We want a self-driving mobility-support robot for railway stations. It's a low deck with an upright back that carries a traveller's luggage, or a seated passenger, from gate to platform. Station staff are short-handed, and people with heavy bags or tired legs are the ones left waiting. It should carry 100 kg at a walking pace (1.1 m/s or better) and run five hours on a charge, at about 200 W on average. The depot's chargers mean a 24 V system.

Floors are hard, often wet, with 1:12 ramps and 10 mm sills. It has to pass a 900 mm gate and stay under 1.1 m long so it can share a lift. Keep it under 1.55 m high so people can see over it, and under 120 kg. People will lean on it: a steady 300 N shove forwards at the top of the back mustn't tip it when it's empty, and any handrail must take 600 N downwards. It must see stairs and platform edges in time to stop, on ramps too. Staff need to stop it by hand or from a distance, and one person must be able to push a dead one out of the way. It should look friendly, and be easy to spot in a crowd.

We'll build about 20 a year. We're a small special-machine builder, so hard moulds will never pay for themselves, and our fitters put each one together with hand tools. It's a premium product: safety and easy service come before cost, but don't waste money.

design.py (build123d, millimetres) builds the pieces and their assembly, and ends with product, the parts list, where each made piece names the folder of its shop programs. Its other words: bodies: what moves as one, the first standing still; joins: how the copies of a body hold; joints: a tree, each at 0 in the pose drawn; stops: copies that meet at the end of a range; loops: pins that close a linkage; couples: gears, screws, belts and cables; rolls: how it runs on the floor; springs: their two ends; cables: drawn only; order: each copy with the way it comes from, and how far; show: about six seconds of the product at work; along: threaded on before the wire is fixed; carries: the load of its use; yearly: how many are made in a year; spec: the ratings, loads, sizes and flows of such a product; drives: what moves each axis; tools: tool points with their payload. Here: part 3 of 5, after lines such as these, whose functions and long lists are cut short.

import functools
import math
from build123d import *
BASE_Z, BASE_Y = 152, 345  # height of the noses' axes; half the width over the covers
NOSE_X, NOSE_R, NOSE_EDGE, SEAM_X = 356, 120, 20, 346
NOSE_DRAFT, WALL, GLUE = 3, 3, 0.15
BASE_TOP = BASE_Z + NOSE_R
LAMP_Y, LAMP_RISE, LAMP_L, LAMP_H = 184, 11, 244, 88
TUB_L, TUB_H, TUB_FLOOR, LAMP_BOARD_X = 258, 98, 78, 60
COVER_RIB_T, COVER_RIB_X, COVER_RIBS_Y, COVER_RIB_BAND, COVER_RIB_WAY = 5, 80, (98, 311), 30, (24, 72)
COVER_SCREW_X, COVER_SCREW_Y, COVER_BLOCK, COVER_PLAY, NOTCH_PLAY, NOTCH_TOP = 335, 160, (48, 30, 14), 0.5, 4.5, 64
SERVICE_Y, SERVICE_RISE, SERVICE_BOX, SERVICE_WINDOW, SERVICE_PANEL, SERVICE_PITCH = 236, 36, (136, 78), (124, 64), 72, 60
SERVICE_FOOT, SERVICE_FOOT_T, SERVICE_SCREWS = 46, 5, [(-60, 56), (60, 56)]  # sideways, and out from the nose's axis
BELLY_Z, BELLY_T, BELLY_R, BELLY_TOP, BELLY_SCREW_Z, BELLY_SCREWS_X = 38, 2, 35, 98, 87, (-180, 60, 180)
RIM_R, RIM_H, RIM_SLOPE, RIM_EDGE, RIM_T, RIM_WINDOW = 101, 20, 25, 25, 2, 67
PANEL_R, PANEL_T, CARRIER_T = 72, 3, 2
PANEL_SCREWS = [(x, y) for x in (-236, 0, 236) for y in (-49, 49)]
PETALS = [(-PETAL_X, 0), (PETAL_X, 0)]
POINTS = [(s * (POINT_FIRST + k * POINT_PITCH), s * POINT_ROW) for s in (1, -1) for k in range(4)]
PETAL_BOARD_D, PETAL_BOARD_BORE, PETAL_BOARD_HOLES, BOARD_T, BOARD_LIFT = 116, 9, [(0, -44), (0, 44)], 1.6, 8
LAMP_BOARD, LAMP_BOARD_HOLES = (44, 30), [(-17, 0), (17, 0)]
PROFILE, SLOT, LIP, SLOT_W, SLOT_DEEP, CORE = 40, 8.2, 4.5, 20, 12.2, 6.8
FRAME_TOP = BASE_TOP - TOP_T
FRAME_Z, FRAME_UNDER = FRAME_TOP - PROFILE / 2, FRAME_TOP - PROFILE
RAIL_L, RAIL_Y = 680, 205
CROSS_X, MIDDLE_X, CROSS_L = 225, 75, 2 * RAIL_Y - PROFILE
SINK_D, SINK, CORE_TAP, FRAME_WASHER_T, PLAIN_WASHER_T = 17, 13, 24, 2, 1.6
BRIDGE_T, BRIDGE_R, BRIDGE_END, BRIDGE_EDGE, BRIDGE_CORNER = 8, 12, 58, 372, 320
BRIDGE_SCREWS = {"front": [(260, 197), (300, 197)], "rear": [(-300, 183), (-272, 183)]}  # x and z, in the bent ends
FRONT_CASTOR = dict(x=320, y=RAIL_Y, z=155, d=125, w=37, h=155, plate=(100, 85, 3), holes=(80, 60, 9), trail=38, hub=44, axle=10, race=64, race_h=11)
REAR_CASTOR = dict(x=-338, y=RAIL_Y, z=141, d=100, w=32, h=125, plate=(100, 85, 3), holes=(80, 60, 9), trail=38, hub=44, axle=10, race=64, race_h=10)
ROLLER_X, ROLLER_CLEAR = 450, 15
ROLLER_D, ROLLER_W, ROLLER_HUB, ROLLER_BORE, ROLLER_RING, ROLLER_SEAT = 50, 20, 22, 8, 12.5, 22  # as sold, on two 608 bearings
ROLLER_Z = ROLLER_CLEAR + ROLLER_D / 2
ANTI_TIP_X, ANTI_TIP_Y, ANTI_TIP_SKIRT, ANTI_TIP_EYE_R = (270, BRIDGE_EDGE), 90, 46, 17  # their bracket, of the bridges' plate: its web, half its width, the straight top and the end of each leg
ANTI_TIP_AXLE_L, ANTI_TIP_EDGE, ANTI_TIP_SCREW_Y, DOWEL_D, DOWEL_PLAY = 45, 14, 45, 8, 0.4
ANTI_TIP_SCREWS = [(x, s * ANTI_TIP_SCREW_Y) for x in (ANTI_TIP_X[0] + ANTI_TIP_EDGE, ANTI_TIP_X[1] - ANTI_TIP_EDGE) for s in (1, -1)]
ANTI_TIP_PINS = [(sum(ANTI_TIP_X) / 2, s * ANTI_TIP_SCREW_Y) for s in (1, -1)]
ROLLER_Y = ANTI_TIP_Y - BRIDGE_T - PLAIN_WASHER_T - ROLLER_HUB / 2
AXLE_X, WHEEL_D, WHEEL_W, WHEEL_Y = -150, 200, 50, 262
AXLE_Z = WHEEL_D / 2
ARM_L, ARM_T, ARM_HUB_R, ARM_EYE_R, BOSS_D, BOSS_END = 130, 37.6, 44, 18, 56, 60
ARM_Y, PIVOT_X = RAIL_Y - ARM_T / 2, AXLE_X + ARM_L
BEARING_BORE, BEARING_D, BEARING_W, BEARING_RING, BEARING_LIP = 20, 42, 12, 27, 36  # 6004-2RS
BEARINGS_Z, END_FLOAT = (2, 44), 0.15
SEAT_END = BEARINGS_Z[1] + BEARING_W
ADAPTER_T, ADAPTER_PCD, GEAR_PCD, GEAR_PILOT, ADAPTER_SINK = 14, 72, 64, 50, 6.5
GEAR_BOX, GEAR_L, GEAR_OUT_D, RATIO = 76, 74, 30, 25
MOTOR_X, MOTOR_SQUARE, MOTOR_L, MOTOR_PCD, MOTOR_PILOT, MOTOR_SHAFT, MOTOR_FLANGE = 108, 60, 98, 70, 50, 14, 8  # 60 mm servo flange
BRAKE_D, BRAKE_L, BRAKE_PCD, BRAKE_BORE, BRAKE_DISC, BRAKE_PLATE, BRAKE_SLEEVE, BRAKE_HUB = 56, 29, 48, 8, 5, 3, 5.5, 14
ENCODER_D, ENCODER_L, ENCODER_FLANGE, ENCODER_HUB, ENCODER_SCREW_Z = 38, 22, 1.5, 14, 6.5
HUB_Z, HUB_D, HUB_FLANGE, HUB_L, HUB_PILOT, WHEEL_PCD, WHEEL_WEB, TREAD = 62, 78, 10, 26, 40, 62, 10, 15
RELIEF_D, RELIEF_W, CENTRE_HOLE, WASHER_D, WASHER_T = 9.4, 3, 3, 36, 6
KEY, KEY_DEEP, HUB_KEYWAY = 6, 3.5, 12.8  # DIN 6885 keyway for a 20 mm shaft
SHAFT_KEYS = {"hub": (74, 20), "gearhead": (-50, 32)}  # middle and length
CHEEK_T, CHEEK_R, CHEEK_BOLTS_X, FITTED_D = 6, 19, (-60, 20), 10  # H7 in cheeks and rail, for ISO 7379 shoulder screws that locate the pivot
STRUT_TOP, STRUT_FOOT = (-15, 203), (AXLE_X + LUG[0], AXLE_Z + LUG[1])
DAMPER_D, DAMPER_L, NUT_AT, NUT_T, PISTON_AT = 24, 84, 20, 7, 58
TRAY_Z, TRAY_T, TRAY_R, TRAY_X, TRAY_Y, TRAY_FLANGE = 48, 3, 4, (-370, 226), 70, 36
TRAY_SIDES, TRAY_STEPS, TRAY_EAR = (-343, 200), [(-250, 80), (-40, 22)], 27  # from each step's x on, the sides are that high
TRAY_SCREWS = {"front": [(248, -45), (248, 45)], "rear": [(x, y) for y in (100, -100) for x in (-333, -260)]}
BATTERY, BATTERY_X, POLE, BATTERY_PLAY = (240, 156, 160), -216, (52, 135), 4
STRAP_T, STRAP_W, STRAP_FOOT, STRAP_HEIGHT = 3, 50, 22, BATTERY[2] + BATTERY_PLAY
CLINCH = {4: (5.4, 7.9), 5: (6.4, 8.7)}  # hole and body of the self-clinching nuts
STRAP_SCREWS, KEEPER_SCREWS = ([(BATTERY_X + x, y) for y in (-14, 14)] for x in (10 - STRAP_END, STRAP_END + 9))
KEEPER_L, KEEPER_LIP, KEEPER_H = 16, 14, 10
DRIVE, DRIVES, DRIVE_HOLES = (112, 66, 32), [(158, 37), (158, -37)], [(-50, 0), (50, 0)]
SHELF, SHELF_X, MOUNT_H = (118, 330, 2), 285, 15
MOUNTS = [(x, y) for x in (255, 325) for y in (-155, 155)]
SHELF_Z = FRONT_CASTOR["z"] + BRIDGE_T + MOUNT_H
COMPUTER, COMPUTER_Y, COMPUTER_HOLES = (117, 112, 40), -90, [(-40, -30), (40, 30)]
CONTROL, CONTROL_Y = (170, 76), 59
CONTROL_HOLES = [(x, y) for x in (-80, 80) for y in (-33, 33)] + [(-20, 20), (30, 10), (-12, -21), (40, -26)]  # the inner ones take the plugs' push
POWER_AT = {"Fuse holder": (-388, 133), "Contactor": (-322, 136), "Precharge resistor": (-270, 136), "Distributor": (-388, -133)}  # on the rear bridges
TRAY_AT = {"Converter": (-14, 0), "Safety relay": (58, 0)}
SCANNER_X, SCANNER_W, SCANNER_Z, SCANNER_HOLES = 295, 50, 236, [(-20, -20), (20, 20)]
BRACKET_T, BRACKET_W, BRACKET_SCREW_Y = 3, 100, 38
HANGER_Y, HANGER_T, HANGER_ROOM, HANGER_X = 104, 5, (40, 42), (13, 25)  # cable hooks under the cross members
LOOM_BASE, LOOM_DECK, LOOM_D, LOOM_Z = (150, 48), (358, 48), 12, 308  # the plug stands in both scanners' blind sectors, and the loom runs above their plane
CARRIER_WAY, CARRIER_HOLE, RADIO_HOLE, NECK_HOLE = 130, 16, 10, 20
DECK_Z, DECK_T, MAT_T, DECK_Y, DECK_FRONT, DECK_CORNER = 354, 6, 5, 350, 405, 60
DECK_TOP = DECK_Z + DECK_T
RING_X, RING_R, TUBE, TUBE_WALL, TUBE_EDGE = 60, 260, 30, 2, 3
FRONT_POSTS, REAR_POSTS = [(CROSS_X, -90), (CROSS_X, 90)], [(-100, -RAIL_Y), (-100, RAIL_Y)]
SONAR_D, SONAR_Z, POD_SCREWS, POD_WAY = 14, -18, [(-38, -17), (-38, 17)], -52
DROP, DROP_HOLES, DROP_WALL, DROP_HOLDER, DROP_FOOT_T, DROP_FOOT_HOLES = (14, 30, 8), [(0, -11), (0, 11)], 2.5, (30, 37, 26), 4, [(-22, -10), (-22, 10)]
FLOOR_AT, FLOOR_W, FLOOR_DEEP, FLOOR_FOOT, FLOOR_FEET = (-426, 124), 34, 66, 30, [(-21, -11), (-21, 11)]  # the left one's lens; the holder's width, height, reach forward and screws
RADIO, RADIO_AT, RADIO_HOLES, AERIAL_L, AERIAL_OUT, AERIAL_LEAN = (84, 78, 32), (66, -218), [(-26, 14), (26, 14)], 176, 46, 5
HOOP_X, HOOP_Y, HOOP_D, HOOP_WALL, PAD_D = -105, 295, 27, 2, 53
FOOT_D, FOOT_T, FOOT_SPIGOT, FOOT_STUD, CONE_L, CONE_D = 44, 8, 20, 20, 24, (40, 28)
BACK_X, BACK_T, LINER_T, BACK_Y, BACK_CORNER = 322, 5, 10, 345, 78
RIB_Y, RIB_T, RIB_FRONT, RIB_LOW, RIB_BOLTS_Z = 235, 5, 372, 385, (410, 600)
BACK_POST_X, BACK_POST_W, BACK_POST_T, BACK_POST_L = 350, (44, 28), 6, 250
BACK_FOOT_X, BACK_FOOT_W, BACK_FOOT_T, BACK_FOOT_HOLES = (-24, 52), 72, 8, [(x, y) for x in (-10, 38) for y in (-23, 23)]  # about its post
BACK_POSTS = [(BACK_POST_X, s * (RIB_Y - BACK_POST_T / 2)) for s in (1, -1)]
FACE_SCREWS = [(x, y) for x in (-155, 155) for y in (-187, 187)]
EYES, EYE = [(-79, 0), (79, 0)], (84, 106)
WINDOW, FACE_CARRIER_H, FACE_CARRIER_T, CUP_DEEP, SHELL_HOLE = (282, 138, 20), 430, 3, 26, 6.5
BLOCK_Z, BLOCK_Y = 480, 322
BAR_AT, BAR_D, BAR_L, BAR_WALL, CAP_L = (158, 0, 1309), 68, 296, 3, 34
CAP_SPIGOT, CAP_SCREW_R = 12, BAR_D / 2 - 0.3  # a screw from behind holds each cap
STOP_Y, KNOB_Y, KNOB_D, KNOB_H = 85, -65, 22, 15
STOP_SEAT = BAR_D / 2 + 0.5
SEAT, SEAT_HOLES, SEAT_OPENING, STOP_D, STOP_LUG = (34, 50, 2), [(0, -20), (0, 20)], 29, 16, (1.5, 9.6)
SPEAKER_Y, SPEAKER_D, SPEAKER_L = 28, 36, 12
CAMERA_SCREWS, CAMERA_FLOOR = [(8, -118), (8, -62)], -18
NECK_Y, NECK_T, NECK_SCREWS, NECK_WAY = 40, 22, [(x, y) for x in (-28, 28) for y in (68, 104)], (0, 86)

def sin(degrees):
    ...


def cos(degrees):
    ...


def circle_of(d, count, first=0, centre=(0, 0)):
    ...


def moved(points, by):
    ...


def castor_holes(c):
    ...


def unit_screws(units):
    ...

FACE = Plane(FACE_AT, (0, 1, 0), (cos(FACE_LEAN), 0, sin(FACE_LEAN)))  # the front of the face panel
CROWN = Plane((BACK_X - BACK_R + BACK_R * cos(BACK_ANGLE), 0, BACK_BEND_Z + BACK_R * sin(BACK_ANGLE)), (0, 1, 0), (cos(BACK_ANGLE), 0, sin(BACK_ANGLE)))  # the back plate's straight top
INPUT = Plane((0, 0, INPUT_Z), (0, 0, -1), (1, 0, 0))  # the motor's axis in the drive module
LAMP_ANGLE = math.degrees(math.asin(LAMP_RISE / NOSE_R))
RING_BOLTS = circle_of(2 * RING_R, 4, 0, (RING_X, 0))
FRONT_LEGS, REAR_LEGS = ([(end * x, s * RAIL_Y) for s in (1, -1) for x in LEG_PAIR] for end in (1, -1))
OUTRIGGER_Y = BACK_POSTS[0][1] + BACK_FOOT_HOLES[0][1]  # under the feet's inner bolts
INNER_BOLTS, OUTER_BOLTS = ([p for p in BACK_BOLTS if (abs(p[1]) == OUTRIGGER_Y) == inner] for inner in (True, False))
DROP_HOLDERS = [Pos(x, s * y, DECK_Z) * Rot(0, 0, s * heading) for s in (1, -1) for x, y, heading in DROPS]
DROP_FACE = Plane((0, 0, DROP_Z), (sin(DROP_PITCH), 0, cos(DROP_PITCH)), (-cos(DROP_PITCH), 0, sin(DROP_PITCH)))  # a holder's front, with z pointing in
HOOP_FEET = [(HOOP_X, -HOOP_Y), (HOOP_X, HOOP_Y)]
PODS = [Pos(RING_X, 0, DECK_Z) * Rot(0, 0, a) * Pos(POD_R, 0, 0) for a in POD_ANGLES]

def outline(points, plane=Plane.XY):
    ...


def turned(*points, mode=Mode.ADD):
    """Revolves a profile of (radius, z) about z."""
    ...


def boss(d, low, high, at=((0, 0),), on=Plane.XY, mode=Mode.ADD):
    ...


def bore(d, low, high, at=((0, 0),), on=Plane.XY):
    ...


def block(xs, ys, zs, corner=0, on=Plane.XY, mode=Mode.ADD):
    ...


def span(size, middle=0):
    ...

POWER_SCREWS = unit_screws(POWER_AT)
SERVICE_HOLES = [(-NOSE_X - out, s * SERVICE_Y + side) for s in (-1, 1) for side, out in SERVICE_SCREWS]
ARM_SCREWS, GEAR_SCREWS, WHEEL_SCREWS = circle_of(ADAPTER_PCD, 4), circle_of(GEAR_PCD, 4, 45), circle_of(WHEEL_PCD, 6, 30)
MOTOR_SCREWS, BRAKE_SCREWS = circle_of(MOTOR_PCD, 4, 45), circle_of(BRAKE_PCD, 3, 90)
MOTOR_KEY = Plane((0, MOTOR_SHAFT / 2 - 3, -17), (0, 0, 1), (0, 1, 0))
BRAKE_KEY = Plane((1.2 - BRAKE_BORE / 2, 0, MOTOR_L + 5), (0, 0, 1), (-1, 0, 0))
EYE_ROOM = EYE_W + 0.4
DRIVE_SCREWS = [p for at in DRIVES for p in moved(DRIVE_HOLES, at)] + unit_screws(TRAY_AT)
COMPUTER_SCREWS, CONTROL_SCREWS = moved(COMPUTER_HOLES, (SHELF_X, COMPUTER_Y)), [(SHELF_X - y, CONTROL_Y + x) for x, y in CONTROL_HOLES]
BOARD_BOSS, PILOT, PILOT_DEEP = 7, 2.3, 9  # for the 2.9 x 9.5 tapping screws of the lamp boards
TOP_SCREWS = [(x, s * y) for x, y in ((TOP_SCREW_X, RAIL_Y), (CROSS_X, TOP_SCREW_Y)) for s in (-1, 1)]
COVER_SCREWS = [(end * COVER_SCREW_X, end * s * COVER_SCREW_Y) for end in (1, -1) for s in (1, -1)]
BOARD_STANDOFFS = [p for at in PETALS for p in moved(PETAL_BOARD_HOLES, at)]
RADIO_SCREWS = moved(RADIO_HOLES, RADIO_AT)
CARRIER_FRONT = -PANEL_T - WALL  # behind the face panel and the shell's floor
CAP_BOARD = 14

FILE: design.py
def make_stop_head():
    with BuildPart() as head:
        boss(30, 13, 27)
        fillet(head.edges().group_by(Axis.Z)[-1], 7)
        fillet(head.edges().group_by(Axis.Z)[0], 1.5)
        boss(13.1, 4.2, 13)
    return head.part


def make_stop_nut():
    with BuildPart() as nut:
        boss(20, -6, -2)
        bore(2, -6, -2, circle_of(20, 12))
        bore(STOP_D, -6, -2)
    return nut.part


def make_stop_contacts():
    with BuildPart() as contacts:
        block(span(20), span(20), (-15.5, -9.5), 2)
        with Locations((0, 0, -21.75)), GridLocations(8.8, 0, 2, 1):
            Box(8.5, 17.8, 12.5)
        with Locations((0, 0, -31)), GridLocations(8.8, 13.3, 2, 2):
            Box(2.8, 0.5, 6)
    return contacts.part


# ---------------------------------------------------------------- standard fasteners
CAP_HEAD = {3: 5.5, 4: 7, 5: 8.5, 6: 10, 8: 13, 10: 16}
BUTTON_HEAD = {3: (5.7, 1.65), 4: (7.6, 2.2), 5: (9.5, 2.75), 6: (10.5, 3.3)}
FLATS = {6: 10, 8: 13, 12: 18}


def hexagon(flats, low, high, mode=Mode.ADD):
    with BuildSketch(Plane.XY.offset(low)) as sketch:
        RegularPolygon(flats / 2, 6, major_radius=False)
    extrude(sketch.sketch, high - low, dir=(0, 0, 1), mode=mode)


@functools.cache
def make_screw(name):
    standard, size = name.split()
    d, length = map(float, size.lstrip("M").split("x"))
    shank = [(0, -length), (0.4 * d, -length), (d / 2, 0.1 * d - length)]
    with BuildPart() as screw:
        if standard == "ISO4762":
            turned(*shank, (d / 2, 0), (CAP_HEAD[d] / 2, 0), (CAP_HEAD[d] / 2, 0.9 * d), (CAP_HEAD[d] / 2 - 0.1 * d, d), (0, d))
            hexagon(0.8 * d, d / 2, d, Mode.SUBTRACT)
        elif standard == "ISO7380":
            wide, high = BUTTON_HEAD[d]
            turned(*shank, (d / 2, 0), (wide / 2, 0), (wide / 2, 0.15 * high), (0.42 * wide, 0.55 * high), (0.24 * wide, high), (0, high))
            hexagon(0.6 * d, 0.3 * high, high, Mode.SUBTRACT)
        elif standard == "ISO10642":
            turned(*shank, (d / 2, -0.62 * d), (1.12 * d, 0), (0, 0))
            hexagon(0.62 * d, -0.4 * d, 0, Mode.SUBTRACT)
        elif standard == "ISO4026":
            turned(*shank, (d / 2, 0), (0, 0))
            hexagon(d / 2, -0.4 * d, 0, Mode.SUBTRACT)
        else:  # pan-head tapping screw
            turned((0, -length), (0.3, -length), (d / 2, 0.8 * d - length), (d / 2, 0), (2.75, 0), (2.75, 1.4), (1.8, 2.4), (0, 2.4))
    return screw.part


def make_lock_nut(d):
    high, ring = {6: (5.2, 7), 8: (6.8, 9.2), 12: (10.8, 14.4)}[d]
    with BuildPart() as nut:
        hexagon(FLATS[d], 0, high)
        turned((0, high), (0.47 * FLATS[d], high), (0.4 * FLATS[d], ring), (0, ring))
        bore(d, 0, ring)
    return nut.part


# Shoulder screw 10 x 50, M8, ISO 7379
SHOULDER_SCREW_D = 10  # shoulder diameter, h8
SHOULDER_SCREW_L = 50  # shoulder length, +0.25 / 0
SHOULDER_SCREW_M = 8  # thread, major diameter
SHOULDER_SCREW_PITCH = 1.25  # thread pitch
SHOULDER_SCREW_B = 13  # thread length below the shoulder, neck included
SHOULDER_SCREW_NECK = 6.25  # neck diameter between thread and shoulder
SHOULDER_SCREW_NECKW = 2.8  # neck length, without thread
SHOULDER_SCREW_RELIEF = 2  # grinding relief under the head, where the shoulder doesn't guide
SHOULDER_SCREW_HEAD = 16  # head diameter
SHOULDER_SCREW_K = 7  # head height
SHOULDER_SCREW_HEX = 5  # hexagon socket, across flats
SHOULDER_SCREW_SOCKET = 4.2  # socket depth


def make_shoulder_screw_screw():
    down = (Align.CENTER, Align.CENTER, Align.MAX)
    with BuildPart() as screw:
        with Locations((0, 0, SHOULDER_SCREW_L + SHOULDER_SCREW_K)):
            Cylinder(SHOULDER_SCREW_HEAD / 2, SHOULDER_SCREW_K, align=down)
        chamfer(screw.edges().group_by(Axis.Z)[-1], 0.04 * SHOULDER_SCREW_HEAD)
        with BuildSketch(Plane.XY.offset(SHOULDER_SCREW_L + SHOULDER_SCREW_K)):
            RegularPolygon(SHOULDER_SCREW_HEX / 2, 6, major_radius=False)
        extrude(amount=-SHOULDER_SCREW_SOCKET, mode=Mode.SUBTRACT)
        with Locations((0, 0, SHOULDER_SCREW_L)):
            Cylinder(0.47 * SHOULDER_SCREW_D, SHOULDER_SCREW_RELIEF, align=down)
        with Locations((0, 0, SHOULDER_SCREW_L - SHOULDER_SCREW_RELIEF)):
            Cylinder(SHOULDER_SCREW_D / 2, SHOULDER_SCREW_L - SHOULDER_SCREW_RELIEF, align=down)  # the ground shoulder
        chamfer(screw.edges().group_by(Axis.Z)[0], 0.03 * SHOULDER_SCREW_D)
        Cylinder(SHOULDER_SCREW_NECK / 2, SHOULDER_SCREW_NECKW, align=down)
        with Locations((0, 0, -SHOULDER_SCREW_NECKW)):
            Cylinder(SHOULDER_SCREW_M / 2, SHOULDER_SCREW_B - SHOULDER_SCREW_NECKW, align=down)  # the thread, at its major diameter
        chamfer(screw.edges().group_by(Axis.Z)[0], 0.6 * SHOULDER_SCREW_PITCH)
    return screw.part


def make_panel_nut(d, flats, high):
    with BuildPart() as nut:
        hexagon(flats, 0, high)
        bore(d, 0, high)
    return nut.part


def make_ring(outer, inner, low, high):
    """A washer, standoff or insert."""
    with BuildPart() as ring:
        boss(outer, low, high)
        bore(inner, low, high)
    return ring.part


def make_dowel(d, length):
    with BuildPart() as pin:
        boss(d, 0, length)
        chamfer(pin.edges().filter_by(GeomType.CIRCLE), 0.1 * d)
    return pin.part


def make_clinch_nut(d):
    shank, body = (size / 2 for size in CLINCH[d])
    with BuildPart() as nut:
        turned((d / 2, -0.9), (shank, -0.9), (shank, 0), (body, 0), (body, 2), (d / 2, 2))
    return nut.part


def make_slot_nut(d):
    half = [(4.35, -6.4), (6.75, -4), (6.75, 0), (3.9, 0), (3.9, 1.2)]
    with BuildPart() as nut:
        extrude(outline(half + [(-x, y) for x, y in half[::-1]], Plane.YZ.offset(-8)), 22, dir=(1, 0, 0))
        boss(3, LIP - SLOT_DEEP, -6.4, [(11.5, 0)])  # sprung ball
        bore(d, -8, 2)
    return nut.part


# ---------------------------------------------------------------- where the copies stand
HERE, OVER, UPRIGHT, QUARTER, HALF = Location(), Rot(180, 0, 0), Rot(90, 0, 0), Rot(0, 0, 90), Rot(0, 0, 180)
SIDES, ENDS = (1, -1), (HERE, HALF)  # left and right; front and rear
CENTRE = [(0, 0)]


def at(points, z=0, frames=(HERE,), turn=HERE):
    return [frame * Pos(x, y, z) * turn for frame in frames for x, y in points]

def outward(points, y):
    """At these x and z on the left and on the right, with z pointing away from the middle."""
    return [Pos(x, s * y, z) * Rot(-90 * s, 0, 0) for s in SIDES for x, z in points]


def turned_over(places):
    return [place * OVER for place in places]


MODULES = outward([(AXLE_X, AXLE_Z)], ARM_Y)
MOTORS = [module * INPUT.offset(MOTOR_X).location for module in MODULES]
BRAKES = at(CENTRE, MOTOR_L, MOTORS, QUARTER)
STRUT_WAY = (Vector(STRUT_FOOT[0], 0, STRUT_FOOT[1]) - Vector(STRUT_TOP[0], 0, STRUT_TOP[1])).normalized()
STRUTS = [Plane((STRUT_TOP[0], s * RAIL_Y, STRUT_TOP[1]), Vector(0, 1, 0).cross(STRUT_WAY), STRUT_WAY).location for s in SIDES]
RAIL_IN, RAIL_OUT = span(PROFILE, RAIL_Y)
PIVOT, CHEEK_BOLTS = [(PIVOT_X, AXLE_Z)], [(x, FRAME_Z) for x in CHEEK_BOLTS_X]
CASTORS = {end: [Pos(c["x"], s * c["y"], c["z"]) for s in SIDES] for end, c in (("Front", FRONT_CASTOR), ("Rear", REAR_CASTOR))}
ROLLER_AXLE = [(ROLLER_X, ROLLER_Z)]
TRAY_FLOOR, FRONT_TOP, REAR_TOP = TRAY_Z + TRAY_T, FRONT_CASTOR["z"] + BRIDGE_T, REAR_CASTOR["z"] + BRIDGE_T
SCANNERS = [end * Pos(SCANNER_X, 0, SCANNER_Z) for end in ENDS]
BRACKET_FACES = [end * Plane((CROSS_X + PROFILE / 2, s * BRACKET_SCREW_Y, FRAME_Z), (0, s, 0), (1, 0, 0)).location for end in ENDS for s in SIDES]
COVERS = [end * Pos(SEAM_X, 0, BASE_Z) for end in ENDS]
LAMPS = [COVERS[0] * Plane((NOSE_X - SEAM_X, s * LAMP_Y, 0), (0, 1, 0), (cos(LAMP_ANGLE), 0, sin(LAMP_ANGLE))).location for s in SIDES]
SERVICE = [Plane((-NOSE_X, s * SERVICE_Y, BASE_Z), (0, -1, 0), (-1, 0, 0)).location for s in SIDES]
CHARGE, ISOLATOR, RELEASE, RESET = at([(x, SERVICE_RISE) for x in span(SERVICE_PITCH)], SERVICE_PANEL, SERVICE)
COVER_RIBS = [s * (y + COVER_RIB_T / 2) for s in SIDES for y in COVER_RIBS_Y]
CONTROL_BOARD = Pos(SHELF_X, CONTROL_Y, SHELF_Z + BOARD_LIFT) * QUARTER
DROP_FACES = [holder * DROP_FACE.location for holder in DROP_HOLDERS]
FLOOR_HOLDERS = at([(FLOOR_AT[0], s * FLOOR_AT[1]) for s in SIDES], REAR_CASTOR["z"], turn=HALF)
FLOOR_FACES = at(CENTRE, -FLOOR_DEEP, FLOOR_HOLDERS)
FLANKS = [end * Pos(0, -BASE_Y, BASE_Z) * UPRIGHT for end in ENDS[::-1]]
PANEL_Z, MAT_TOP = CARRIER_T + RIM_H, DECK_TOP + MAT_T
PETAL_BOARDS = at(PETALS, BOARD_LIFT, FLANKS)
EYE_CUPS = at(EYES, CARRIER_FRONT, [FACE.location])
BLOCKS = [Pos(BACK_X, BLOCK_Y, BLOCK_Z), Pos(BACK_X, -BLOCK_Y, BLOCK_Z) * OVER]
BAR = Pos(*BAR_AT)
CAPS = [BAR * Plane((0, s * BAR_L / 2, 0), (0, 0, -s), (0, s, 0)).location for s in SIDES]
STOP = [BAR * Pos(0, STOP_Y, STOP_SEAT)]
HEAD_BOARDS = at([(-LAMP_BOARD_X, 0), (LAMP_BOARD_X, 0)], TUB_FLOOR - BOARD_T, LAMPS, QUARTER)
EYE_BOARDS = at(CENTRE, 3 - CUP_DEEP + BOARD_BOSS, EYE_CUPS)
HANGERS = [(x, s * HANGER_Y) for x in (-CROSS_X, MIDDLE_X) for s in SIDES]
FRAME_BOLTS, RIB_BOLTS = [(x, FRAME_Z) for x in (-CROSS_X, MIDDLE_X, CROSS_X)], [(BACK_POST_X, z) for z in RIB_BOLTS_Z]
CAP_BOARDS = at(CENTRE, CAP_BOARD - BOARD_T, CAPS)
TO_X = Rot(0, 90, 0)

PLACES = {
    "Rail": at([(0, s * RAIL_Y) for s in SIDES], FRAME_Z),
    "Cross member": at([(x, 0) for x, _ in FRAME_BOLTS], FRAME_Z, turn=QUARTER),
    "Frame washer": outward(FRAME_BOLTS, RAIL_OUT),
    "Cable hanger": at(HANGERS, FRAME_UNDER),
    "Hanger nut": at(HANGERS, FRAME_UNDER + LIP, turn=QUARTER * OVER),
    "Front leg": at(FRONT_LEGS, (FRAME_UNDER + FRONT_TOP) / 2, turn=TO_X),
    "Rear leg": at(REAR_LEGS, (FRAME_UNDER + REAR_TOP) / 2, turn=TO_X),
    "Front bridge": at(CENTRE, FRONT_CASTOR["z"]),
    **{name: at(CENTRE, REAR_CASTOR["z"]) for name in ("Left bridge", "Right bridge")},
    "Leg washer": at(FRONT_LEGS + REAR_LEGS, FRAME_TOP - SINK),
    "Post nut": at(FRONT_POSTS, FRAME_TOP - LIP, turn=QUARTER) + at(REAR_POSTS, FRAME_TOP - LIP),
    "Top cover nut": at(TOP_SCREWS[:2], FRAME_TOP - LIP) + at(TOP_SCREWS[2:], FRAME_TOP - LIP, turn=QUARTER),
    "Bracket nut": at(CENTRE, -LIP, BRACKET_FACES),
    **{f"{end} castor {part}": places for end, places in CASTORS.items() for part in ("plate", "fork")},
    **{f"{end} castor wheel": at([(-c["trail"], 0)], c["d"] / 2 - c["h"], CASTORS[end], UPRIGHT) for end, c in (("Front", FRONT_CASTOR), ("Rear", REAR_CASTOR))},
    "Castor nut": [p for c in (FRONT_CASTOR, REAR_CASTOR) for p in at(castor_holes(c), c["z"] - c["plate"][2], turn=OVER)],
    "Roller bracket": at(CENTRE, FRONT_CASTOR["z"]),
    "Anti-tip pin": at(ANTI_TIP_PINS, FRONT_TOP, turn=OVER),
    "Anti-tip nut": at(ANTI_TIP_SCREWS, FRONT_CASTOR["z"] - BRIDGE_T, turn=OVER),
    **{f"Anti-tip {part}": outward(ROLLER_AXLE, ROLLER_Y) for part in ("roller", "sleeve")},
    "Roller washer": turned_over(outward(ROLLER_AXLE, ANTI_TIP_Y - BRIDGE_T)),
    "Roller nut": turned_over(outward(ROLLER_AXLE, ROLLER_Y - ROLLER_HUB / 2)),
    "Left arm": MODULES[:1],
    "Right arm": MODULES[1:],
    **{f"Bearing {ring} ring": [module * Pos(0, 0, z) for module in MODULES for z in BEARINGS_Z] for ring in ("inner", "outer")},
    **{name: at(CENTRE, BEARINGS_Z[0] + BEARING_W, MODULES) for name in ("Inner spacer", "Outer spacer")},
    "Hub spacer": at(CENTRE, SEAT_END, MODULES),
    **{name: MODULES for name in ("Wheel shaft", "Adapter", "Gearhead case", "Gearhead output")},
    **{f"{end.capitalize()} key": [module * Plane((BEARING_BORE / 2 - KEY_DEEP, 0, z), (0, 0, 1), (1, 0, 0)).location for module in MODULES] for end, (z, _) in SHAFT_KEYS.items()},
    "Hub": at(CENTRE, HUB_Z, MODULES),
    **{name: at(CENTRE, WHEEL_Y - ARM_Y, MODULES) for name in ("Wheel centre", "Tyre")},
    "Hub washer": at(CENTRE, HUB_Z + HUB_L, MODULES),
    "Hub nut": at(CENTRE, HUB_Z + HUB_L + WASHER_T, MODULES),
    "Gearhead input": [module * INPUT.location for module in MODULES],
    **{name: MOTORS for name in ("Motor case", "Motor stator", "Motor rotor")},
    "Motor key": [motor * MOTOR_KEY.location for motor in MOTORS],
    "Brake key": [motor * BRAKE_KEY.location for motor in MOTORS],
    **{name: BRAKES for name in ("Brake body", "Brake plate", "Brake disc", "Brake lever")},
    **{name: at(CENTRE, BRAKE_L, BRAKES) for name in ("Encoder case", "Encoder disc")},
    "Cheek": [Pos(PIVOT_X, s * y + CHEEK_T / 2, AXLE_Z) * UPRIGHT for s in SIDES for y in span(PROFILE + CHEEK_T, RAIL_Y)],
    "Cheek screw": outward(CHEEK_BOLTS, RAIL_OUT + CHEEK_T - SHOULDER_SCREW_L),
    "Cheek washer": turned_over(outward(CHEEK_BOLTS + [STRUT_TOP], RAIL_IN - CHEEK_T)),
    "Cheek nut": turned_over(outward(CHEEK_BOLTS + [STRUT_TOP], RAIL_IN - CHEEK_T - PLAIN_WASHER_T)),
    "Pivot bush": [module * Pos(ARM_L, 0, z) * turn for module in MODULES for z, turn in ((0, HERE), (ARM_T, OVER))],
    "Pivot pin": turned_over(outward(PIVOT, RAIL_OUT + CHEEK_T)),
    "Pivot washer": turned_over(outward(PIVOT, RAIL_IN - CHEEK_T)),
    **{name: STRUTS for name in ("Damper body", "Damper rod")},
    "Preload nut": at(CENTRE, NUT_AT, STRUTS),
    "Spring": at(CENTRE, NUT_AT + NUT_T, STRUTS),
    "Upper sleeve": [strut * Pos(0, s * EYE_ROOM / 2, 0) * Rot(90 * s, 0, 0) for strut in STRUTS for s in SIDES],
    "Lower sleeve": outward([STRUT_FOOT], ARM_Y),
    "Strut washer": outward([STRUT_FOOT], RAIL_Y + EYE_ROOM / 2),
    "Battery tray": at(CENTRE, TRAY_Z),
    **{name: at([(BATTERY_X, 0)], TRAY_FLOOR) for name in ("Battery", "Battery strap", "Strap keeper")},
    "Battery pad": (at([(BATTERY_X, s * 14) for s in SIDES], TRAY_FLOOR + STRAP_HEIGHT, turn=OVER)
                    + [Pos(BATTERY_X + s * (BATTERY[0] / 2 + BATTERY_PLAY), 0, TRAY_FLOOR + BATTERY[2] / 2) * Rot(0, -90 * s, 0) for s in SIDES]
                    + turned_over(outward([(BATTERY_X, TRAY_Z + TRAY_STEPS[0][1] - 12)], BATTERY[1] / 2 + BATTERY_PLAY))),
    "Strap nut": at(STRAP_SCREWS + KEEPER_SCREWS, TRAY_Z, turn=OVER),
    "Servo drive": at(DRIVES, TRAY_FLOOR),
    "Drive nut": at(DRIVE_SCREWS, TRAY_Z, turn=OVER),
    "Rubber mount": at(MOUNTS, FRONT_TOP),
    "Shelf": at(CENTRE, SHELF_Z),
    "Computer": at([(SHELF_X, COMPUTER_Y)], SHELF_Z + SHELF[2]),
    "Control board": [CONTROL_BOARD],
    "Board standoff": at(CONTROL_SCREWS, SHELF_Z) + at(BOARD_STANDOFFS, 0, FLANKS),
    **{name: at([place], REAR_TOP) for name, place in POWER_AT.items()},
    **{name: at([place], TRAY_FLOOR) for name, place in TRAY_AT.items()},
    **{name: SCANNERS for name in ("Scanner bracket", "Scanner")},
    "Scanner gasket": at([(SCANNER_X, 0)], BASE_TOP, ENDS),
    "Belly plate": at(CENTRE, BELLY_Z),
    "Belly nut": turned_over(outward([(x, BELLY_SCREW_Z) for x in BELLY_SCREWS_X], BASE_Y - BELLY_T)),
    "End cover": COVERS[:1],
    "Rear cover": COVERS[1:],
    "Cover rib": [cover * Pos(0, y, 0) * Rot(90 * s, 0, 0) * Pos(0, 0, -COVER_RIB_T / 2) for cover, s in zip(COVERS, SIDES) for y in COVER_RIBS],
    "Cover block": at([(0, s * COVER_SCREW_Y) for s in SIDES], 0, COVERS),
    "Cover insert": at(COVER_SCREWS, FRAME_TOP),
    **{name: LAMPS for name in ("Lamp lens", "Lamp housing")},
    "Lamp board": HEAD_BOARDS + EYE_BOARDS + CAP_BOARDS,
    "Service pod": SERVICE,
    "Isolator": [ISOLATOR],
    "Reset button": [RESET],
    "Charge socket": [CHARGE],
    **{f"Release {part}": [RELEASE] for part in ("body", "knob")},
    "Panel nut": [ISOLATOR] + at(CENTRE, -WALL, [CHARGE, RELEASE, RESET], OVER),
    "Top cover": at(CENTRE, FRAME_TOP),
    **{name: at([LOOM_BASE], BASE_TOP) for name in ("Deck socket", "Deck plug")},
    "Socket nut": at([LOOM_BASE], FRAME_TOP, turn=OVER),
    "Side grommet": turned_over(outward([(CARRIER_WAY, BASE_Z)], BASE_Y + CARRIER_T)),
    "Radio grommet": at([RADIO_AT], DECK_TOP, turn=OVER),
    "Deck gland": at([LOOM_DECK], DECK_TOP),
    "Gland nut": at([LOOM_DECK], DECK_Z, turn=OVER),
    "Neck grommet": at([NECK_WAY], -BACK_T, [CROWN.location]),
    "Side carrier": at([(0, BASE_Y + CARRIER_T), (0, -BASE_Y)], BASE_Z, turn=UPRIGHT),
    "Panel standoff": at(PANEL_SCREWS + PETALS, 0, FLANKS),
    "Petal board": PETAL_BOARDS,
    **{name: at(CENTRE, CARRIER_T, FLANKS) for name in ("Rim strip", "Side rim")},
    "Light point": at(POINTS, CARRIER_T, FLANKS),
    "Side panel": at(CENTRE, PANEL_Z, FLANKS),
    "Petal lens": at(PETALS, PANEL_Z, FLANKS),
    "Post": at(FRONT_POSTS + REAR_POSTS, BASE_TOP),
    "Deck ring": at([(RING_X, 0)], DECK_Z - TUBE / 2),
    "Deck bar": at([(CROSS_X, 0)], DECK_Z - TUBE / 2),
    "Outrigger": [Pos(0, s * OUTRIGGER_Y, DECK_Z - TUBE / 2) * turn for s, turn in zip(SIDES, (HERE, OVER))],
    "Ring nut": at(RING_BOLTS, DECK_Z - TUBE_WALL, turn=OVER),
    **{name: at(CENTRE, DECK_Z) for name in ("Deck", "Deck mat")},
    "Mat plug": at(FRONT_POSTS + REAR_POSTS, DECK_TOP),
    "Sonar pod": PODS,
    "Sonar": at([(-2, 0)], SONAR_Z, PODS, TO_X),
    "Drop holder": DROP_HOLDERS,
    "Drop sensor": at(CENTRE, DROP_WALL, DROP_FACES + FLOOR_FACES),
    "Floor holder": FLOOR_HOLDERS,
    "Radio": at([RADIO_AT], MAT_TOP),
    "Aerial": at(moved([RADIO_AT], (-RADIO[0] / 2, 0)), MAT_TOP + RADIO[2] / 2),
    **{name: at([(HOOP_X, 0)], DECK_TOP + FOOT_T) for name in ("Hoop", "Hoop pad")},
    "Hoop foot": at(HOOP_FEET, DECK_TOP),
    "Hoop cone": at(HOOP_FEET, DECK_Z),
    **{name: [HERE] for name in ("Back plate", "Back liner", "Back shell")},
    "Back rib": at([(0, RIB_Y + RIB_T), (0, -RIB_Y)], turn=UPRIGHT),
    "Back foot": at(BACK_POSTS, DECK_TOP),
    "Back post": at(moved(BACK_POSTS, (0, BACK_POST_T / 2)), DECK_TOP + BACK_FOOT_T, turn=UPRIGHT),
    "Outrigger sleeve": at(INNER_BOLTS, DECK_Z - TUBE),
    "Back nut": at(OUTER_BOLTS, DECK_Z, turn=OVER) + at(INNER_BOLTS, DECK_Z - TUBE, turn=OVER),
    "Back post nut": turned_over(outward(RIB_BOLTS, RIB_Y - BACK_POST_T)),
    "Face nut": at(FACE_SCREWS, CARRIER_FRONT - FACE_CARRIER_T, [FACE.location], OVER),
    "Face carrier": [FACE.offset(CARRIER_FRONT).location],
    "Eye cup": EYE_CUPS,
    "Shell block": BLOCKS,
    "Block insert": [block * TO_X * OVER for block in BLOCKS],
    "Face panel": [FACE.location],
    "Eye lens": at(EYES, 0, [FACE.location]),
    **{name: [BAR] for name in ("Sensor bar", "Camera")},
    "Bar cap": CAPS,
    "Microphone": at([(4, KNOB_Y)], BAR_D / 2 + 7, [BAR], TO_X),
    "Speaker": [BAR * Pos(-BAR_D / 2, SPEAKER_Y, 0) * TO_X * OVER],
    **{f"Stop {part}": STOP for part in ("seat", "body", "head", "nut", "contacts")},
}

# Every screw in a metal thread that has no lock nut is set with medium-strength threadlocker, except at acrylic, ABS and PC, which it cracks:
# panel, face, cover, block, scanner, drop sensor and radio screws have a dry nylon patch instead. Panel and face screws are run in only until their heads touch the acrylic.
SCREWS = {
    "Frame screw": ("ISO4762 M8x60", outward(FRAME_BOLTS, RAIL_OUT + FRAME_WASHER_T)),
    "Hanger screw": ("ISO4762 M5x16", at(HANGERS, FRAME_UNDER - HANGER_T, turn=OVER)),
    "Leg screw": ("ISO4762 M8x50", at(CENTRE, PLAIN_WASHER_T, PLACES["Leg washer"])),
    "Bridge screw": ("ISO10642 M8x25", at(FRONT_LEGS, FRONT_CASTOR["z"], turn=OVER) + at(REAR_LEGS, REAR_CASTOR["z"], turn=OVER)),
    "Castor screw": ("ISO4762 M8x25", [p for c in (FRONT_CASTOR, REAR_CASTOR) for p in at(castor_holes(c), c["z"] + BRIDGE_T)]),
    "Anti-tip screw": ("ISO4762 M8x30", at(ANTI_TIP_SCREWS, FRONT_TOP)),
    "Roller screw": (f"ISO10642 M8x{ANTI_TIP_AXLE_L}", outward(ROLLER_AXLE, ANTI_TIP_Y)),
    "Cheek bolt": ("ISO4762 M8x65", outward([STRUT_TOP], RAIL_OUT + CHEEK_T)),
    "Pivot screw": ("ISO4762 M6x12", turned_over(outward(PIVOT, RAIL_IN - CHEEK_T - 1.6))),
    "Strut screw": ("ISO4762 M6x12", at(CENTRE, PLAIN_WASHER_T, PLACES["Strut washer"])),
    "Adapter screw": ("ISO4762 M6x50", at(ARM_SCREWS, ARM_T, MODULES)),
    "Gearhead screw": ("ISO4762 M6x16", at(GEAR_SCREWS, -ADAPTER_SINK, MODULES)),
    "Motor screw": ("ISO4762 M5x16", at(MOTOR_SCREWS, MOTOR_FLANGE, MOTORS)),
    "Brake screw": ("ISO4762 M3x40", at(BRAKE_SCREWS, BRAKE_L + ENCODER_FLANGE, BRAKES)),
    "Encoder screw": ("ISO4026 M3x3", at([(ENCODER_HUB / 2, 0)], BRAKE_L + ENCODER_SCREW_Z, BRAKES, TO_X)),
    "Wheel screw": ("ISO4762 M6x20", at(WHEEL_SCREWS, HUB_Z + HUB_FLANGE + WHEEL_WEB, MODULES)),
    "Tray screw": ("ISO4762 M5x12", at(TRAY_SCREWS["front"], FRONT_CASTOR["z"] - TRAY_T, turn=OVER) + at(TRAY_SCREWS["rear"], REAR_CASTOR["z"] - TRAY_T, turn=OVER)),
    "Strap screw": ("ISO4762 M5x10", at(STRAP_SCREWS, TRAY_FLOOR + STRAP_T)),
    "Keeper screw": ("ISO4762 M5x16", at(KEEPER_SCREWS, TRAY_FLOOR + KEEPER_H)),
    "Drive screw": ("ISO4762 M4x10", at(DRIVE_SCREWS, TRAY_FLOOR + 3)),
    "Power screw": ("ISO4762 M4x10", at(POWER_SCREWS, REAR_TOP + 3)),
    "Computer screw": ("ISO4762 M4x8", at(COMPUTER_SCREWS, SHELF_Z, turn=OVER)),
    "Shelf screw": ("ISO4762 M4x6", at(MOUNTS, SHELF_Z + SHELF[2])),
    "Board screw": ("ISO4762 M3x8", at(CONTROL_SCREWS, SHELF_Z + BOARD_LIFT + BOARD_T) + at(PETAL_BOARD_HOLES, BOARD_T, PETAL_BOARDS)),
    "Scanner screw": ("ISO4762 M3x8", at(SCANNER_HOLES, -BRACKET_T, SCANNERS, OVER)),
    "Bracket screw": ("ISO4762 M6x14", at(CENTRE, BRACKET_T, BRACKET_FACES)),
    "Service pod screw": ("ISO7380 M5x12", at(SERVICE_HOLES[::-1], REAR_TOP + SERVICE_FOOT_T)),
    "Cover screw": ("ISO7380 M5x10", at(COVER_SCREWS, BASE_TOP)),
    "Lamp screw": ("TAPPING 2.9x9.5", at(LAMP_BOARD_HOLES, 0, HEAD_BOARDS, OVER) + at(LAMP_BOARD_HOLES, BOARD_T, EYE_BOARDS) + at(LAMP_BOARD_HOLES, 0, CAP_BOARDS, OVER)),
    "Cap screw": ("TAPPING 2.9x9.5", at([(0, CAP_SCREW_R)], -CAP_SPIGOT / 2, CAPS, Rot(-90, 0, 0))),
    "Seat screw": ("TAPPING 2.9x9.5", at(SEAT_HOLES, 0, STOP)),
    "Drop sensor screw": ("ISO7380 M3x6", at(DROP_HOLES, 0, DROP_FACES + FLOOR_FACES, OVER)),
    "Floor holder screw": ("ISO4762 M4x10", at(FLOOR_FEET, -DROP_FOOT_T, FLOOR_HOLDERS, OVER)),
    "Top cover screw": ("ISO7380 M5x12", at(TOP_SCREWS, BASE_TOP)),
    "Carrier screw": ("ISO7380 M6x10", outward(BRIDGE_SCREWS["front"] + BRIDGE_SCREWS["rear"], BASE_Y + CARRIER_T)),
    "Belly screw": ("ISO7380 M4x8", outward([(x, BELLY_SCREW_Z) for x in BELLY_SCREWS_X], BASE_Y + CARRIER_T)),
    "Panel screw": ("ISO7380 M4x12", at(PANEL_SCREWS + PETALS, PANEL_Z + PANEL_T, FLANKS)),
    "Post screw": ("ISO10642 M8x100", at(FRONT_POSTS + REAR_POSTS, DECK_TOP)),  # tightened to 10 N m and no more: they clamp the hollow ring and bar
    "Ring bolt": ("ISO10642 M6x16", at(RING_BOLTS, DECK_TOP)),
    "Pod screw": ("ISO4762 M4x10", at(POD_SCREWS, -5, PODS, OVER) + at(DROP_FOOT_HOLES, -DROP_FOOT_T, DROP_HOLDERS, OVER)),
    "Radio screw": ("ISO4762 M4x16", at(RADIO_SCREWS, DECK_Z, turn=OVER)),
    "Hoop screw": ("ISO4762 M10x45", at(HOOP_FEET, DECK_Z - CONE_L, turn=OVER)),
    "Back bolt": ("ISO10642 M8x25", at(OUTER_BOLTS, DECK_TOP + BACK_FOOT_T)),
    "Outrigger bolt": ("ISO10642 M8x55", at(INNER_BOLTS, DECK_TOP + BACK_FOOT_T)),
    "Back post bolt": ("ISO4762 M8x25", outward(RIB_BOLTS, RIB_Y + RIB_T)),
    "Block screw": ("ISO10642 M5x12", at(CENTRE, BACK_T, PLACES["Block insert"])),
    "Face screw": ("ISO7380 M4x12", at(FACE_SCREWS, 0, [FACE.location])),
    "Neck screw": ("ISO4762 M5x30", at(NECK_SCREWS, -BACK_T - NECK_T, [CROWN.location], OVER)),
    "Camera screw": ("ISO4762 M3x10", at(CAMERA_SCREWS, CAMERA_FLOOR - 6, [BAR], OVER)),
}
PLACES.update({name: places for name, (_, places) in SCREWS.items()})


def copies(name, piece):
    return [place * piece for place in PLACES[name]]


def screws(name):
    return copies(name, make_screw(SCREWS[name][0]))


# ---------------------------------------------------------------- order of assembly
# Service: each end cover draws off after two screws in the top cover. Behind the front one lie the computer, the control board and its plugs, and the lamp boards. Behind the rear one lie
# the fuses, the contactor and the battery, which slides out on its strap after two more screws. The deck lifts off after one plug and four screws.
# Side panels, carriers and belly plate open the way to wheels and struts. Eyes lie behind the face panel, the camera behind a cap.
UP, DOWN, AHEAD, ASTERN, LEFT, RIGHT = (0, 0, 1), (0, 0, -1), (1, 0, 0), (-1, 0, 0), (0, 1, 0), (0, -1, 0)
HANDS = {1: "left", 2: "right"}


def named(name, *numbers):
    return [f"{name}-{n}" for n in numbers or range(1, len(PLACES[name]) + 1)]


def half(k, *names):
    """The first or second half of the copies: left or right, front or rear."""
    return [copy for name in names for copy in named(name)[(k - 1) * len(PLACES[name]) // 2:k * len(PLACES[name]) // 2]]


def place_of(copy):
    name, number = copy.rsplit("-", 1)
    return PLACES[name][int(number) - 1]


def axis_of(place, sign=1):
    return tuple(round(sign * v, 5) + 0.0 for v in Plane(place).z_dir)


def put(names, way=None, travel=0):
    return [{"put": names, **({"from": way, "travel": travel} if way else {})}]


def fit(names, travel, sign=1):
    """Each copy comes along its own z."""
    ways = [axis_of(place_of(copy), sign) for copy in names]
    return [step for way in dict.fromkeys(ways) for step in put([c for c, w in zip(names, ways) if w == way], way, travel)]


def screw_in(names):
    return fit(names, float(SCREWS[names[0].rsplit("-", 1)[0]][0].split("x")[1]) + 2)


def group(name, steps, way, travel):
    return [{"group": name, "steps": steps}] + put(["@" + name], way, travel)


def rail_nuts(k):
    return put(named("Post nut", 5 - k), ASTERN, 260) + put(named("Top cover nut", 3 - k), ASTERN, 120)


def frame_steps():
    return (put(named("Rail", 1)) + rail_nuts(1) + put(named("Cross member"), RIGHT, 20) + fit(half(1, "Frame washer"), 5) + screw_in(half(1, "Frame screw"))
            + put(named("Post nut", 2) + named("Top cover nut", 3, 4) + named("Bracket nut", 1, 4) + named("Hanger nut", 1, 3), RIGHT, 320)
            + put(named("Post nut", 1) + named("Bracket nut", 2, 3) + named("Hanger nut", 2, 4), RIGHT, 170)
            + put(named("Rail", 2), RIGHT, 20) + fit(half(2, "Frame washer"), 5) + screw_in(half(2, "Frame screw")) + rail_nuts(2)
            + put(named("Cable hanger"), DOWN, 10) + screw_in(named("Hanger screw")))


def drive_steps(k):
    hand, out, inward = HANDS[k], axis_of(MODULES[k - 1]), axis_of(MODULES[k - 1], -1)
    rings = [named("Bearing inner ring", n) + named("Bearing outer ring", n) for n in (2 * k, 2 * k - 1)]
    strut = put(half(k, "Damper body", "Damper rod")) + fit(half(k, "Spring"), 125, -1) + fit(half(k, "Preload nut"), 55, -1) + fit(half(k, "Upper sleeve"), 18, -1)
    arm = (put(named(f"{hand.capitalize()} arm")) + put(half(k, "Lower sleeve"), inward, 30)
           + put(rings[0], inward, 60) + put(half(k, "Outer spacer"), inward, 50) + put(half(k, "Inner spacer"), inward, 50) + put(rings[1], inward, 20)
           + fit(half(k, "Pivot bush"), 18, -1) + put(half(k, "Wheel shaft"), inward, 115) + put(half(k, "Hub spacer"), out, 60) + fit(half(k, "Hub key", "Gearhead key"), 8)
           + group(f"{hand} strut", strut, out, 65) + fit(half(k, "Strut washer"), 5) + screw_in(half(k, "Strut screw")))
    motor = (put(half(k, "Motor case", "Motor stator", "Motor rotor")) + fit(half(k, "Motor key", "Brake key"), 6) + fit(half(k, "Brake body", "Brake plate", "Brake disc", "Brake lever"), 55)
             + fit(half(k, "Encoder case", "Encoder disc"), 25) + screw_in(half(k, "Brake screw")) + fit(half(k, "Encoder screw"), 28))
    geared = (put(half(k, "Gearhead case", "Gearhead output", "Gearhead input")) + put(half(k, "Adapter"), out, 10) + screw_in(half(k, "Gearhead screw"))
              + group(f"{hand} motor", motor, AHEAD, 35) + screw_in(half(k, "Motor screw")))
    return (put(half(k, "Cheek"), DOWN, 45) + fit(half(k, "Cheek screw"), 65) + group(f"{hand} swing arm", arm, DOWN, 140)
            + put(half(k, "Pivot pin"), out, 55) + screw_in(half(k, "Cheek bolt")) + fit(half(k, "Pivot washer"), 5) + screw_in(half(k, "Pivot screw"))
            + fit(half(k, "Cheek washer"), 16) + fit(half(k, "Cheek nut"), 16)  # tightened only now, with the pin through both cheeks
            + group(f"{hand} gearmotor", geared, inward, 90) + screw_in(half(k, "Adapter screw")) + put(half(k, "Hub"), out, 50)
            + put(half(k, "Wheel centre", "Tyre"), out, 70) + screw_in(half(k, "Wheel screw")) + put(half(k, "Hub washer"), out, 25) + put(half(k, "Hub nut"), out, 20))

def truck_steps(name, castor, *numbers):
    """A bridge with its legs and castors; the castors are numbered front left, front right, rear left, rear right."""
    steps, holes = put(named(name)), castor_holes(FRONT_CASTOR) + castor_holes(REAR_CASTOR)
    for n in numbers:
        end, k, four = "Front" if n < 3 else "Rear", 2 - n % 2, range(4 * n - 3, 4 * n + 1)
        steps += put(half(k, f"{end} leg"), UP, 10) + screw_in(named("Bridge screw", 2 * n - 1, 2 * n))
        steps += put(half(k, *(f"{end} castor {part}" for part in ("plate", "fork", "wheel"))), DOWN, 10) + screw_in(named("Castor screw", *four))
        for copy, (x, y) in zip(named("Castor nut", *four), holes[4 * n - 4:]):
            steps += [{"put": [copy], "path": [[0, 0, -15], [math.copysign(30, x - castor["x"]), math.copysign(30, y - math.copysign(castor["y"], y)), 0]]}]
    return steps


def anti_tip_steps():
    bracket = put(named("Roller bracket")) + screw_in(named("Roller screw"))
    for k in HANDS:
        bracket += fit(half(k, "Roller washer"), 40) + fit(half(k, "Anti-tip roller", "Anti-tip sleeve"), 40, -1) + fit(half(k, "Roller nut"), 16)
    return put(named("Anti-tip pin"), DOWN, 10) + group("anti-tip rollers", bracket, DOWN, 10) + screw_in(named("Anti-tip screw")) + fit(named("Anti-tip nut"), 16)


def base_steps():
    shelf = (put(named("Shelf")) + put(half(1, "Board standoff"), DOWN, 10) + put(named("Control board"), UP, 10) + screw_in(half(1, "Board screw"))
             + put(named("Computer"), UP, 10) + screw_in(named("Computer screw")))
    front = truck_steps("Front bridge", FRONT_CASTOR, 1, 2) + anti_tip_steps() + put(named("Rubber mount"), UP, 12) + group("electronics", shelf, UP, 10) + screw_in(named("Shelf screw"))
    pods = [fit(named("Isolator"), 35, -1) + fit(named("Charge socket"), 40), fit(named("Release body") + named("Release knob"), 40) + fit(named("Reset button"), 40)]
    steps = group("front truck", front, DOWN, 100)
    for k, hand in HANDS.items():
        units = {name: place for name, place in POWER_AT.items() if place[1] * SIDES[k - 1] > 0}
        pod = put(half(k, "Service pod")) + pods[k - 1] + fit(half(k, "Panel nut"), 35)
        rear = (truck_steps(f"{hand.capitalize()} bridge", REAR_CASTOR, 2 + k) + put([f"{name}-1" for name in units], UP, 10)
                + screw_in(named("Power screw", *(1 + POWER_SCREWS.index(p) for p in unit_screws(units)))) + group(f"{hand} pod", pod, UP, 10) + screw_in(half(k, "Service pod screw")))
        n = len(DROP_HOLDERS) + k
        floor = put(half(k, "Floor holder")) + put(named("Drop sensor", n), UP, 10) + screw_in(named("Drop sensor screw", 2 * n - 1, 2 * n))
        rear += group(f"{hand} floor sensor", floor, DOWN, 10) + screw_in(half(k, "Floor holder screw"))
        steps += group(f"{hand} truck", rear, DOWN, 100)
    tray = (put(named("Battery tray")) + fit(named("Strap nut") + named("Drive nut"), 5) + fit(named("Battery pad", 5, 6), 10)
            + put(named("Servo drive") + named("Strap keeper") + [f"{name}-1" for name in TRAY_AT], UP, 30) + screw_in(named("Drive screw")) + screw_in(named("Keeper screw")))
    steps += fit(named("Leg washer"), 15) + screw_in(named("Leg screw")) + group("power pack", tray, DOWN, 200) + screw_in(named("Tray screw"))
    for k, way in ((1, AHEAD), (2, ASTERN)):
        scanner = put(half(k, "Scanner bracket")) + put(half(k, "Scanner"), UP, 10) + screw_in(half(k, "Scanner screw"))
        steps += group(f"scanner {k}", scanner, way, 20) + screw_in(half(k, "Bracket screw"))
    return steps


def lamp_steps(holder, boards, sign=1):
    return put([holder]) + fit(named("Lamp board", *boards), 40, sign) + screw_in(named("Lamp screw", *[2 * n - i for n in boards for i in (1, 0)]))


def lid_steps():
    top = put(named("Top cover")) + fit(named("Deck socket"), 25) + fit(named("Socket nut"), 25)
    belly = put(named("Belly plate")) + fit(named("Belly nut"), 5)
    return group("lid", top, UP, 80) + screw_in(named("Top cover screw")) + fit(named("Scanner gasket"), 40) + group("belly", belly, DOWN, 100)


def cover_steps():
    strap = put(named("Battery strap")) + fit(named("Battery pad", 1, 2, 3, 4), 10) + put(named("Battery"), DOWN, 170)
    front = put(named("End cover")) + fit(named("Lamp lens"), 30, -1)
    for k in HANDS:
        front += group(f"{HANDS[k]} lamp", lamp_steps(f"Lamp housing-{k}", (2 * k - 1, 2 * k), -1), axis_of(LAMPS[k - 1], -1), 30)
    steps = group("battery", strap, ASTERN, 400) + screw_in(named("Strap screw"))
    for k, name, skin, out, inward in ((1, "front", front, AHEAD, ASTERN), (2, "rear", put(named("Rear cover")), ASTERN, AHEAD)):
        skin += put(half(k, "Cover rib"), inward, 90)
        for n in (2 * k - 1, 2 * k):
            skin += group(f"cover block {n}", put(named("Cover block", n)) + fit(named("Cover insert", n), 10), inward, 35)
        steps += group(f"{name} cover", skin, out, 150) + screw_in(half(k, "Cover screw"))
    return steps


def side_steps(k):
    out, inward = axis_of(FLANKS[k - 1]), axis_of(FLANKS[k - 1], -1)
    four = [len(CONTROL_HOLES) + 4 * k - n for n in range(4)]
    carrier = (put(half(k, "Side carrier")) + fit(half(k, "Side grommet"), 8) + put(half(k, "Panel standoff") + named("Board standoff", *four), inward, 25) + put(half(k, "Rim strip", "Light point"), out, 10))
    panel = put(half(k, "Side panel")) + put(half(k, "Petal lens"), out, 5) + put(half(k, "Side rim"), inward, 10)
    return (group(f"{HANDS[k]} carrier", carrier, out, 10) + screw_in(half(k, "Carrier screw")) + screw_in(half(k, "Belly screw")) + put(half(k, "Petal board"), out, 20)
            + screw_in(named("Board screw", *four)) + group(f"{HANDS[k]} panel", panel, out, 30) + screw_in(half(k, "Panel screw")))


def sensor_way(n):
    """Back out of its window, then down the holder's sloping front."""
    face = Plane(DROP_FACES[n - 1])
    return [[round(v, 3) for v in move] for move in (face.z_dir * (DROP_WALL + 0.5), face.x_dir * -35)]


def deck_steps():
    pods = [step for n in range(1, len(PODS) + 1) for step in group(f"sonar {n}", put(named("Sonar pod", n)) + fit(named("Sonar", n), 55), DOWN, 10)]
    for n in range(1, len(DROP_HOLDERS) + 1):
        sensor = put(named("Drop holder", n)) + [{"put": named("Drop sensor", n), "path": sensor_way(n)}] + screw_in(named("Drop sensor screw", 2 * n - 1, 2 * n))
        pods += group(f"drop sensor {n}", sensor, DOWN, 10)
    hoop = put(named("Hoop")) + put(named("Hoop foot"), DOWN, 25) + [{"put": named("Hoop pad"), "in_place": "opened"}]
    back = put(named("Back plate")) + put(named("Back rib"), AHEAD, 60) + group("face carrier", put(named("Face carrier")) + fit(named("Face nut"), 5), axis_of(FACE.location), 10)
    for k in HANDS:
        back += group(f"{HANDS[k]} back post", put(half(k, "Back foot")) + put(half(k, "Back post"), UP, 10), AHEAD, 80)
    back += screw_in(named("Back post bolt")) + fit(named("Back post nut"), 16)
    deck = (put(named("Deck ring")) + put(named("Deck bar") + named("Outrigger"), UP, 35) + fit(named("Outrigger sleeve"), 32)
            + put(named("Deck"), UP, 10) + screw_in(named("Ring bolt")) + fit(named("Ring nut"), 32) + pods + screw_in(named("Pod screw"))
            + fit(named("Radio grommet"), 12) + put(named("Deck mat"), UP, 10) + put(named("Radio"), UP, 10) + screw_in(named("Radio screw")) + put(named("Aerial"), ASTERN, 8)
            + group("hoop", hoop, UP, 15) + put(named("Hoop cone"), DOWN, 10) + screw_in(named("Hoop screw"))
            + group("back frame", back, UP, 15) + screw_in(named("Back bolt")) + screw_in(named("Outrigger bolt")) + fit(named("Back nut"), 16)
            + fit(named("Deck gland"), 18) + fit(named("Gland nut"), 12) + fit(named("Neck grommet"), 10))
    return (put(named("Post"), UP, 10) + group("deck", deck, UP, 45) + [{"put": named("Post screw", 1, 2), "path": [[0, 0, 105], [0, 480, 0]]}] + screw_in(named("Post screw", 3, 4))
            + fit(named("Mat plug"), 8) + [{"put": named("Deck plug"), "path": [[0, 0, 12], [-90, 0, 0], [0, 0, -12], [0, 400, 0]]}])


def back_steps():
    ahead = axis_of(FACE.location)
    steps = [step for k in HANDS for step in group(f"eye {k}", lamp_steps(f"Eye cup-{k}", [4 + k]), ahead, 30)]
    shell = put(named("Back shell"))
    for k in HANDS:
        shell += group(f"block {k}", put(half(k, "Shell block")) + fit(half(k, "Block insert"), 10), ASTERN, 35)
    face = put(named("Face panel")) + fit(named("Eye lens"), 5)
    button = put(named("Stop seat")) + put(named("Stop body") + named("Stop head"), UP, 12) + put(named("Stop nut"), DOWN, 10) + put(named("Stop contacts"), DOWN, 10)
    bar = (put(named("Sensor bar")) + put(named("Camera"), RIGHT, 140) + screw_in(named("Camera screw")) + fit(named("Microphone"), 12) + fit(named("Speaker"), 15)
           + group("button", button, UP, 40) + screw_in(named("Seat screw")))
    for k in HANDS:
        bar += group(f"{HANDS[k]} cap", lamp_steps(f"Bar cap-{k}", [6 + k], -1), axis_of(CAPS[k - 1]), 16) + screw_in(half(k, "Cap screw"))
    return (steps + put(named("Back liner"), ASTERN, 15) + group("bar", bar, axis_of(CROWN.location, -1), 30) + screw_in(named("Neck screw"))
            + group("shell", shell, AHEAD, 120) + screw_in(named("Block screw")) + group("face", face, ahead, 40) + screw_in(named("Face screw")))


# ---------------------------------------------------------------- pieces
def made(material, finish, *names):
    return {name: {"folder": name.lower().replace(" ", "_"), "material": material, "finish": finish} for name in names}


def unit(title, material, finish, grams, threads={}):
    """A bought unit; grams gives its pieces by name."""
    return {name: {"bought": title, "material": material, "finish": finish, "grams": g, **({"threads": threads[name]} if name in threads else {})} for name, g in grams.items()}


def tapped(d, pitch, low, high, points=CENTRE, on=Plane.XY, male=False):
    return [{"male": male, "d": d, "pitch": pitch, "from": tuple(on.from_local_coords((x, y, high))), "to": tuple(on.from_local_coords((x, y, low)))} for x, y in points]


def slot_nut(name, d, pitch, grams):  # they also drop in from the front, but are slid in from the ends here
    return unit(f"T-slot nut for profile, slot 8, M{d}, drop-in with ball, steel", "mild steel", "zinc steel", {name: grams}, {name: tapped(d, pitch, -6.4, 1.2)})


def castor(end, title, *grams):
    return {**unit(title, "mild steel", "zinc steel", {f"{end} castor plate": grams[0], f"{end} castor fork": grams[1]}),
            **unit(title, "polyurethane on nylon", "dark grey rubber", {f"{end} castor wheel": grams[2]})}


def key(name, size, length, grams):
    return unit(f"parallel key DIN6885 A {size} x {size} x {length}, steel C45", "steel C45", "bright steel", {name: grams})


GEARHEAD, MOTOR = f"right-angle bevel planetary gearbox {RATIO}:1, hollow shaft 20, 60 N m", "brushless servo motor 24 V 400 W, 1.27 N m, 3000 rpm, 60 mm flange, Hall sensors"
WHEEL, STOP_BUTTON = "drive wheel 200 x 50, polyurethane on aluminium, flange 6 x M6, 300 kg", "emergency stop button 16 mm, 30 mm head, twist release, 2 NC, with locating lug"
ROLLER = f"guide roller {ROLLER_D} x {ROLLER_W}, polyurethane on nylon, two sealed ball bearings, bore {ROLLER_BORE}, 100 kg"
GROMMETS = {"Side grommet": (CARRIER_HOLE, CARRIER_T), "Radio grommet": (RADIO_HOLE, DECK_T), "Neck grommet": (NECK_HOLE, BACK_T)}  # hole and panel
PANEL_THREAD = tapped(22, 1, -16, -0.5, male=True)
GREY, LAMP_WHITE, BLACK = "#9a958a plastic", "#ffffff plastic", "black paint"

PIECES = {
    **made("aluminium 6063-T6", "aluminium", "Rail", "Cross member", "Front leg", "Rear leg"),
    **made("mild steel S235", "zinc steel", "Cheek", "Battery strap"),
    **made("aluminium 6061-T6", "aluminium", "Left arm", "Right arm", "Adapter", "Outer spacer", "Hoop cone", "Post"),
    **made("steel C45", "blackened steel", "Wheel shaft", "Hub", "Hub washer"),
    **made("stainless steel 303", "stainless steel", "Inner spacer", "Hub spacer", "Pivot pin", "Upper sleeve", "Lower sleeve"),
    **made("spring steel", "spring steel", "Spring"),
    **made("aluminium 5052-H32", "aluminium", "Front bridge", "Left bridge", "Right bridge", "Battery tray", "Shelf", "Scanner bracket", "Belly plate", "Side carrier", "Top cover"),
    **made("aluminium 5052-H32", BLACK, "Back plate", "Back rib", "Face carrier"),
    **made("aluminium 6061-T6", "#1f6b3a paint", "Deck"),
    **made("aluminium 5052-H32", "#f2f0e8 paint", "Stop seat"),
    **made("mild steel S235", BLACK, "Deck ring", "Deck bar", "Outrigger", "Outrigger sleeve", "Hoop", "Hoop foot", "Back post", "Back foot"),
    **made("ABS", GREY, "End cover", "Rear cover", "Cover rib", "Cover block", "Back shell", "Shell block"),
    **made("PA12", "white plastic", "Lamp housing", "Eye cup", "Cable hanger", "Strap keeper"),
    **made("PA12", "#1c1c1c plastic", "Drop holder", "Floor holder"),
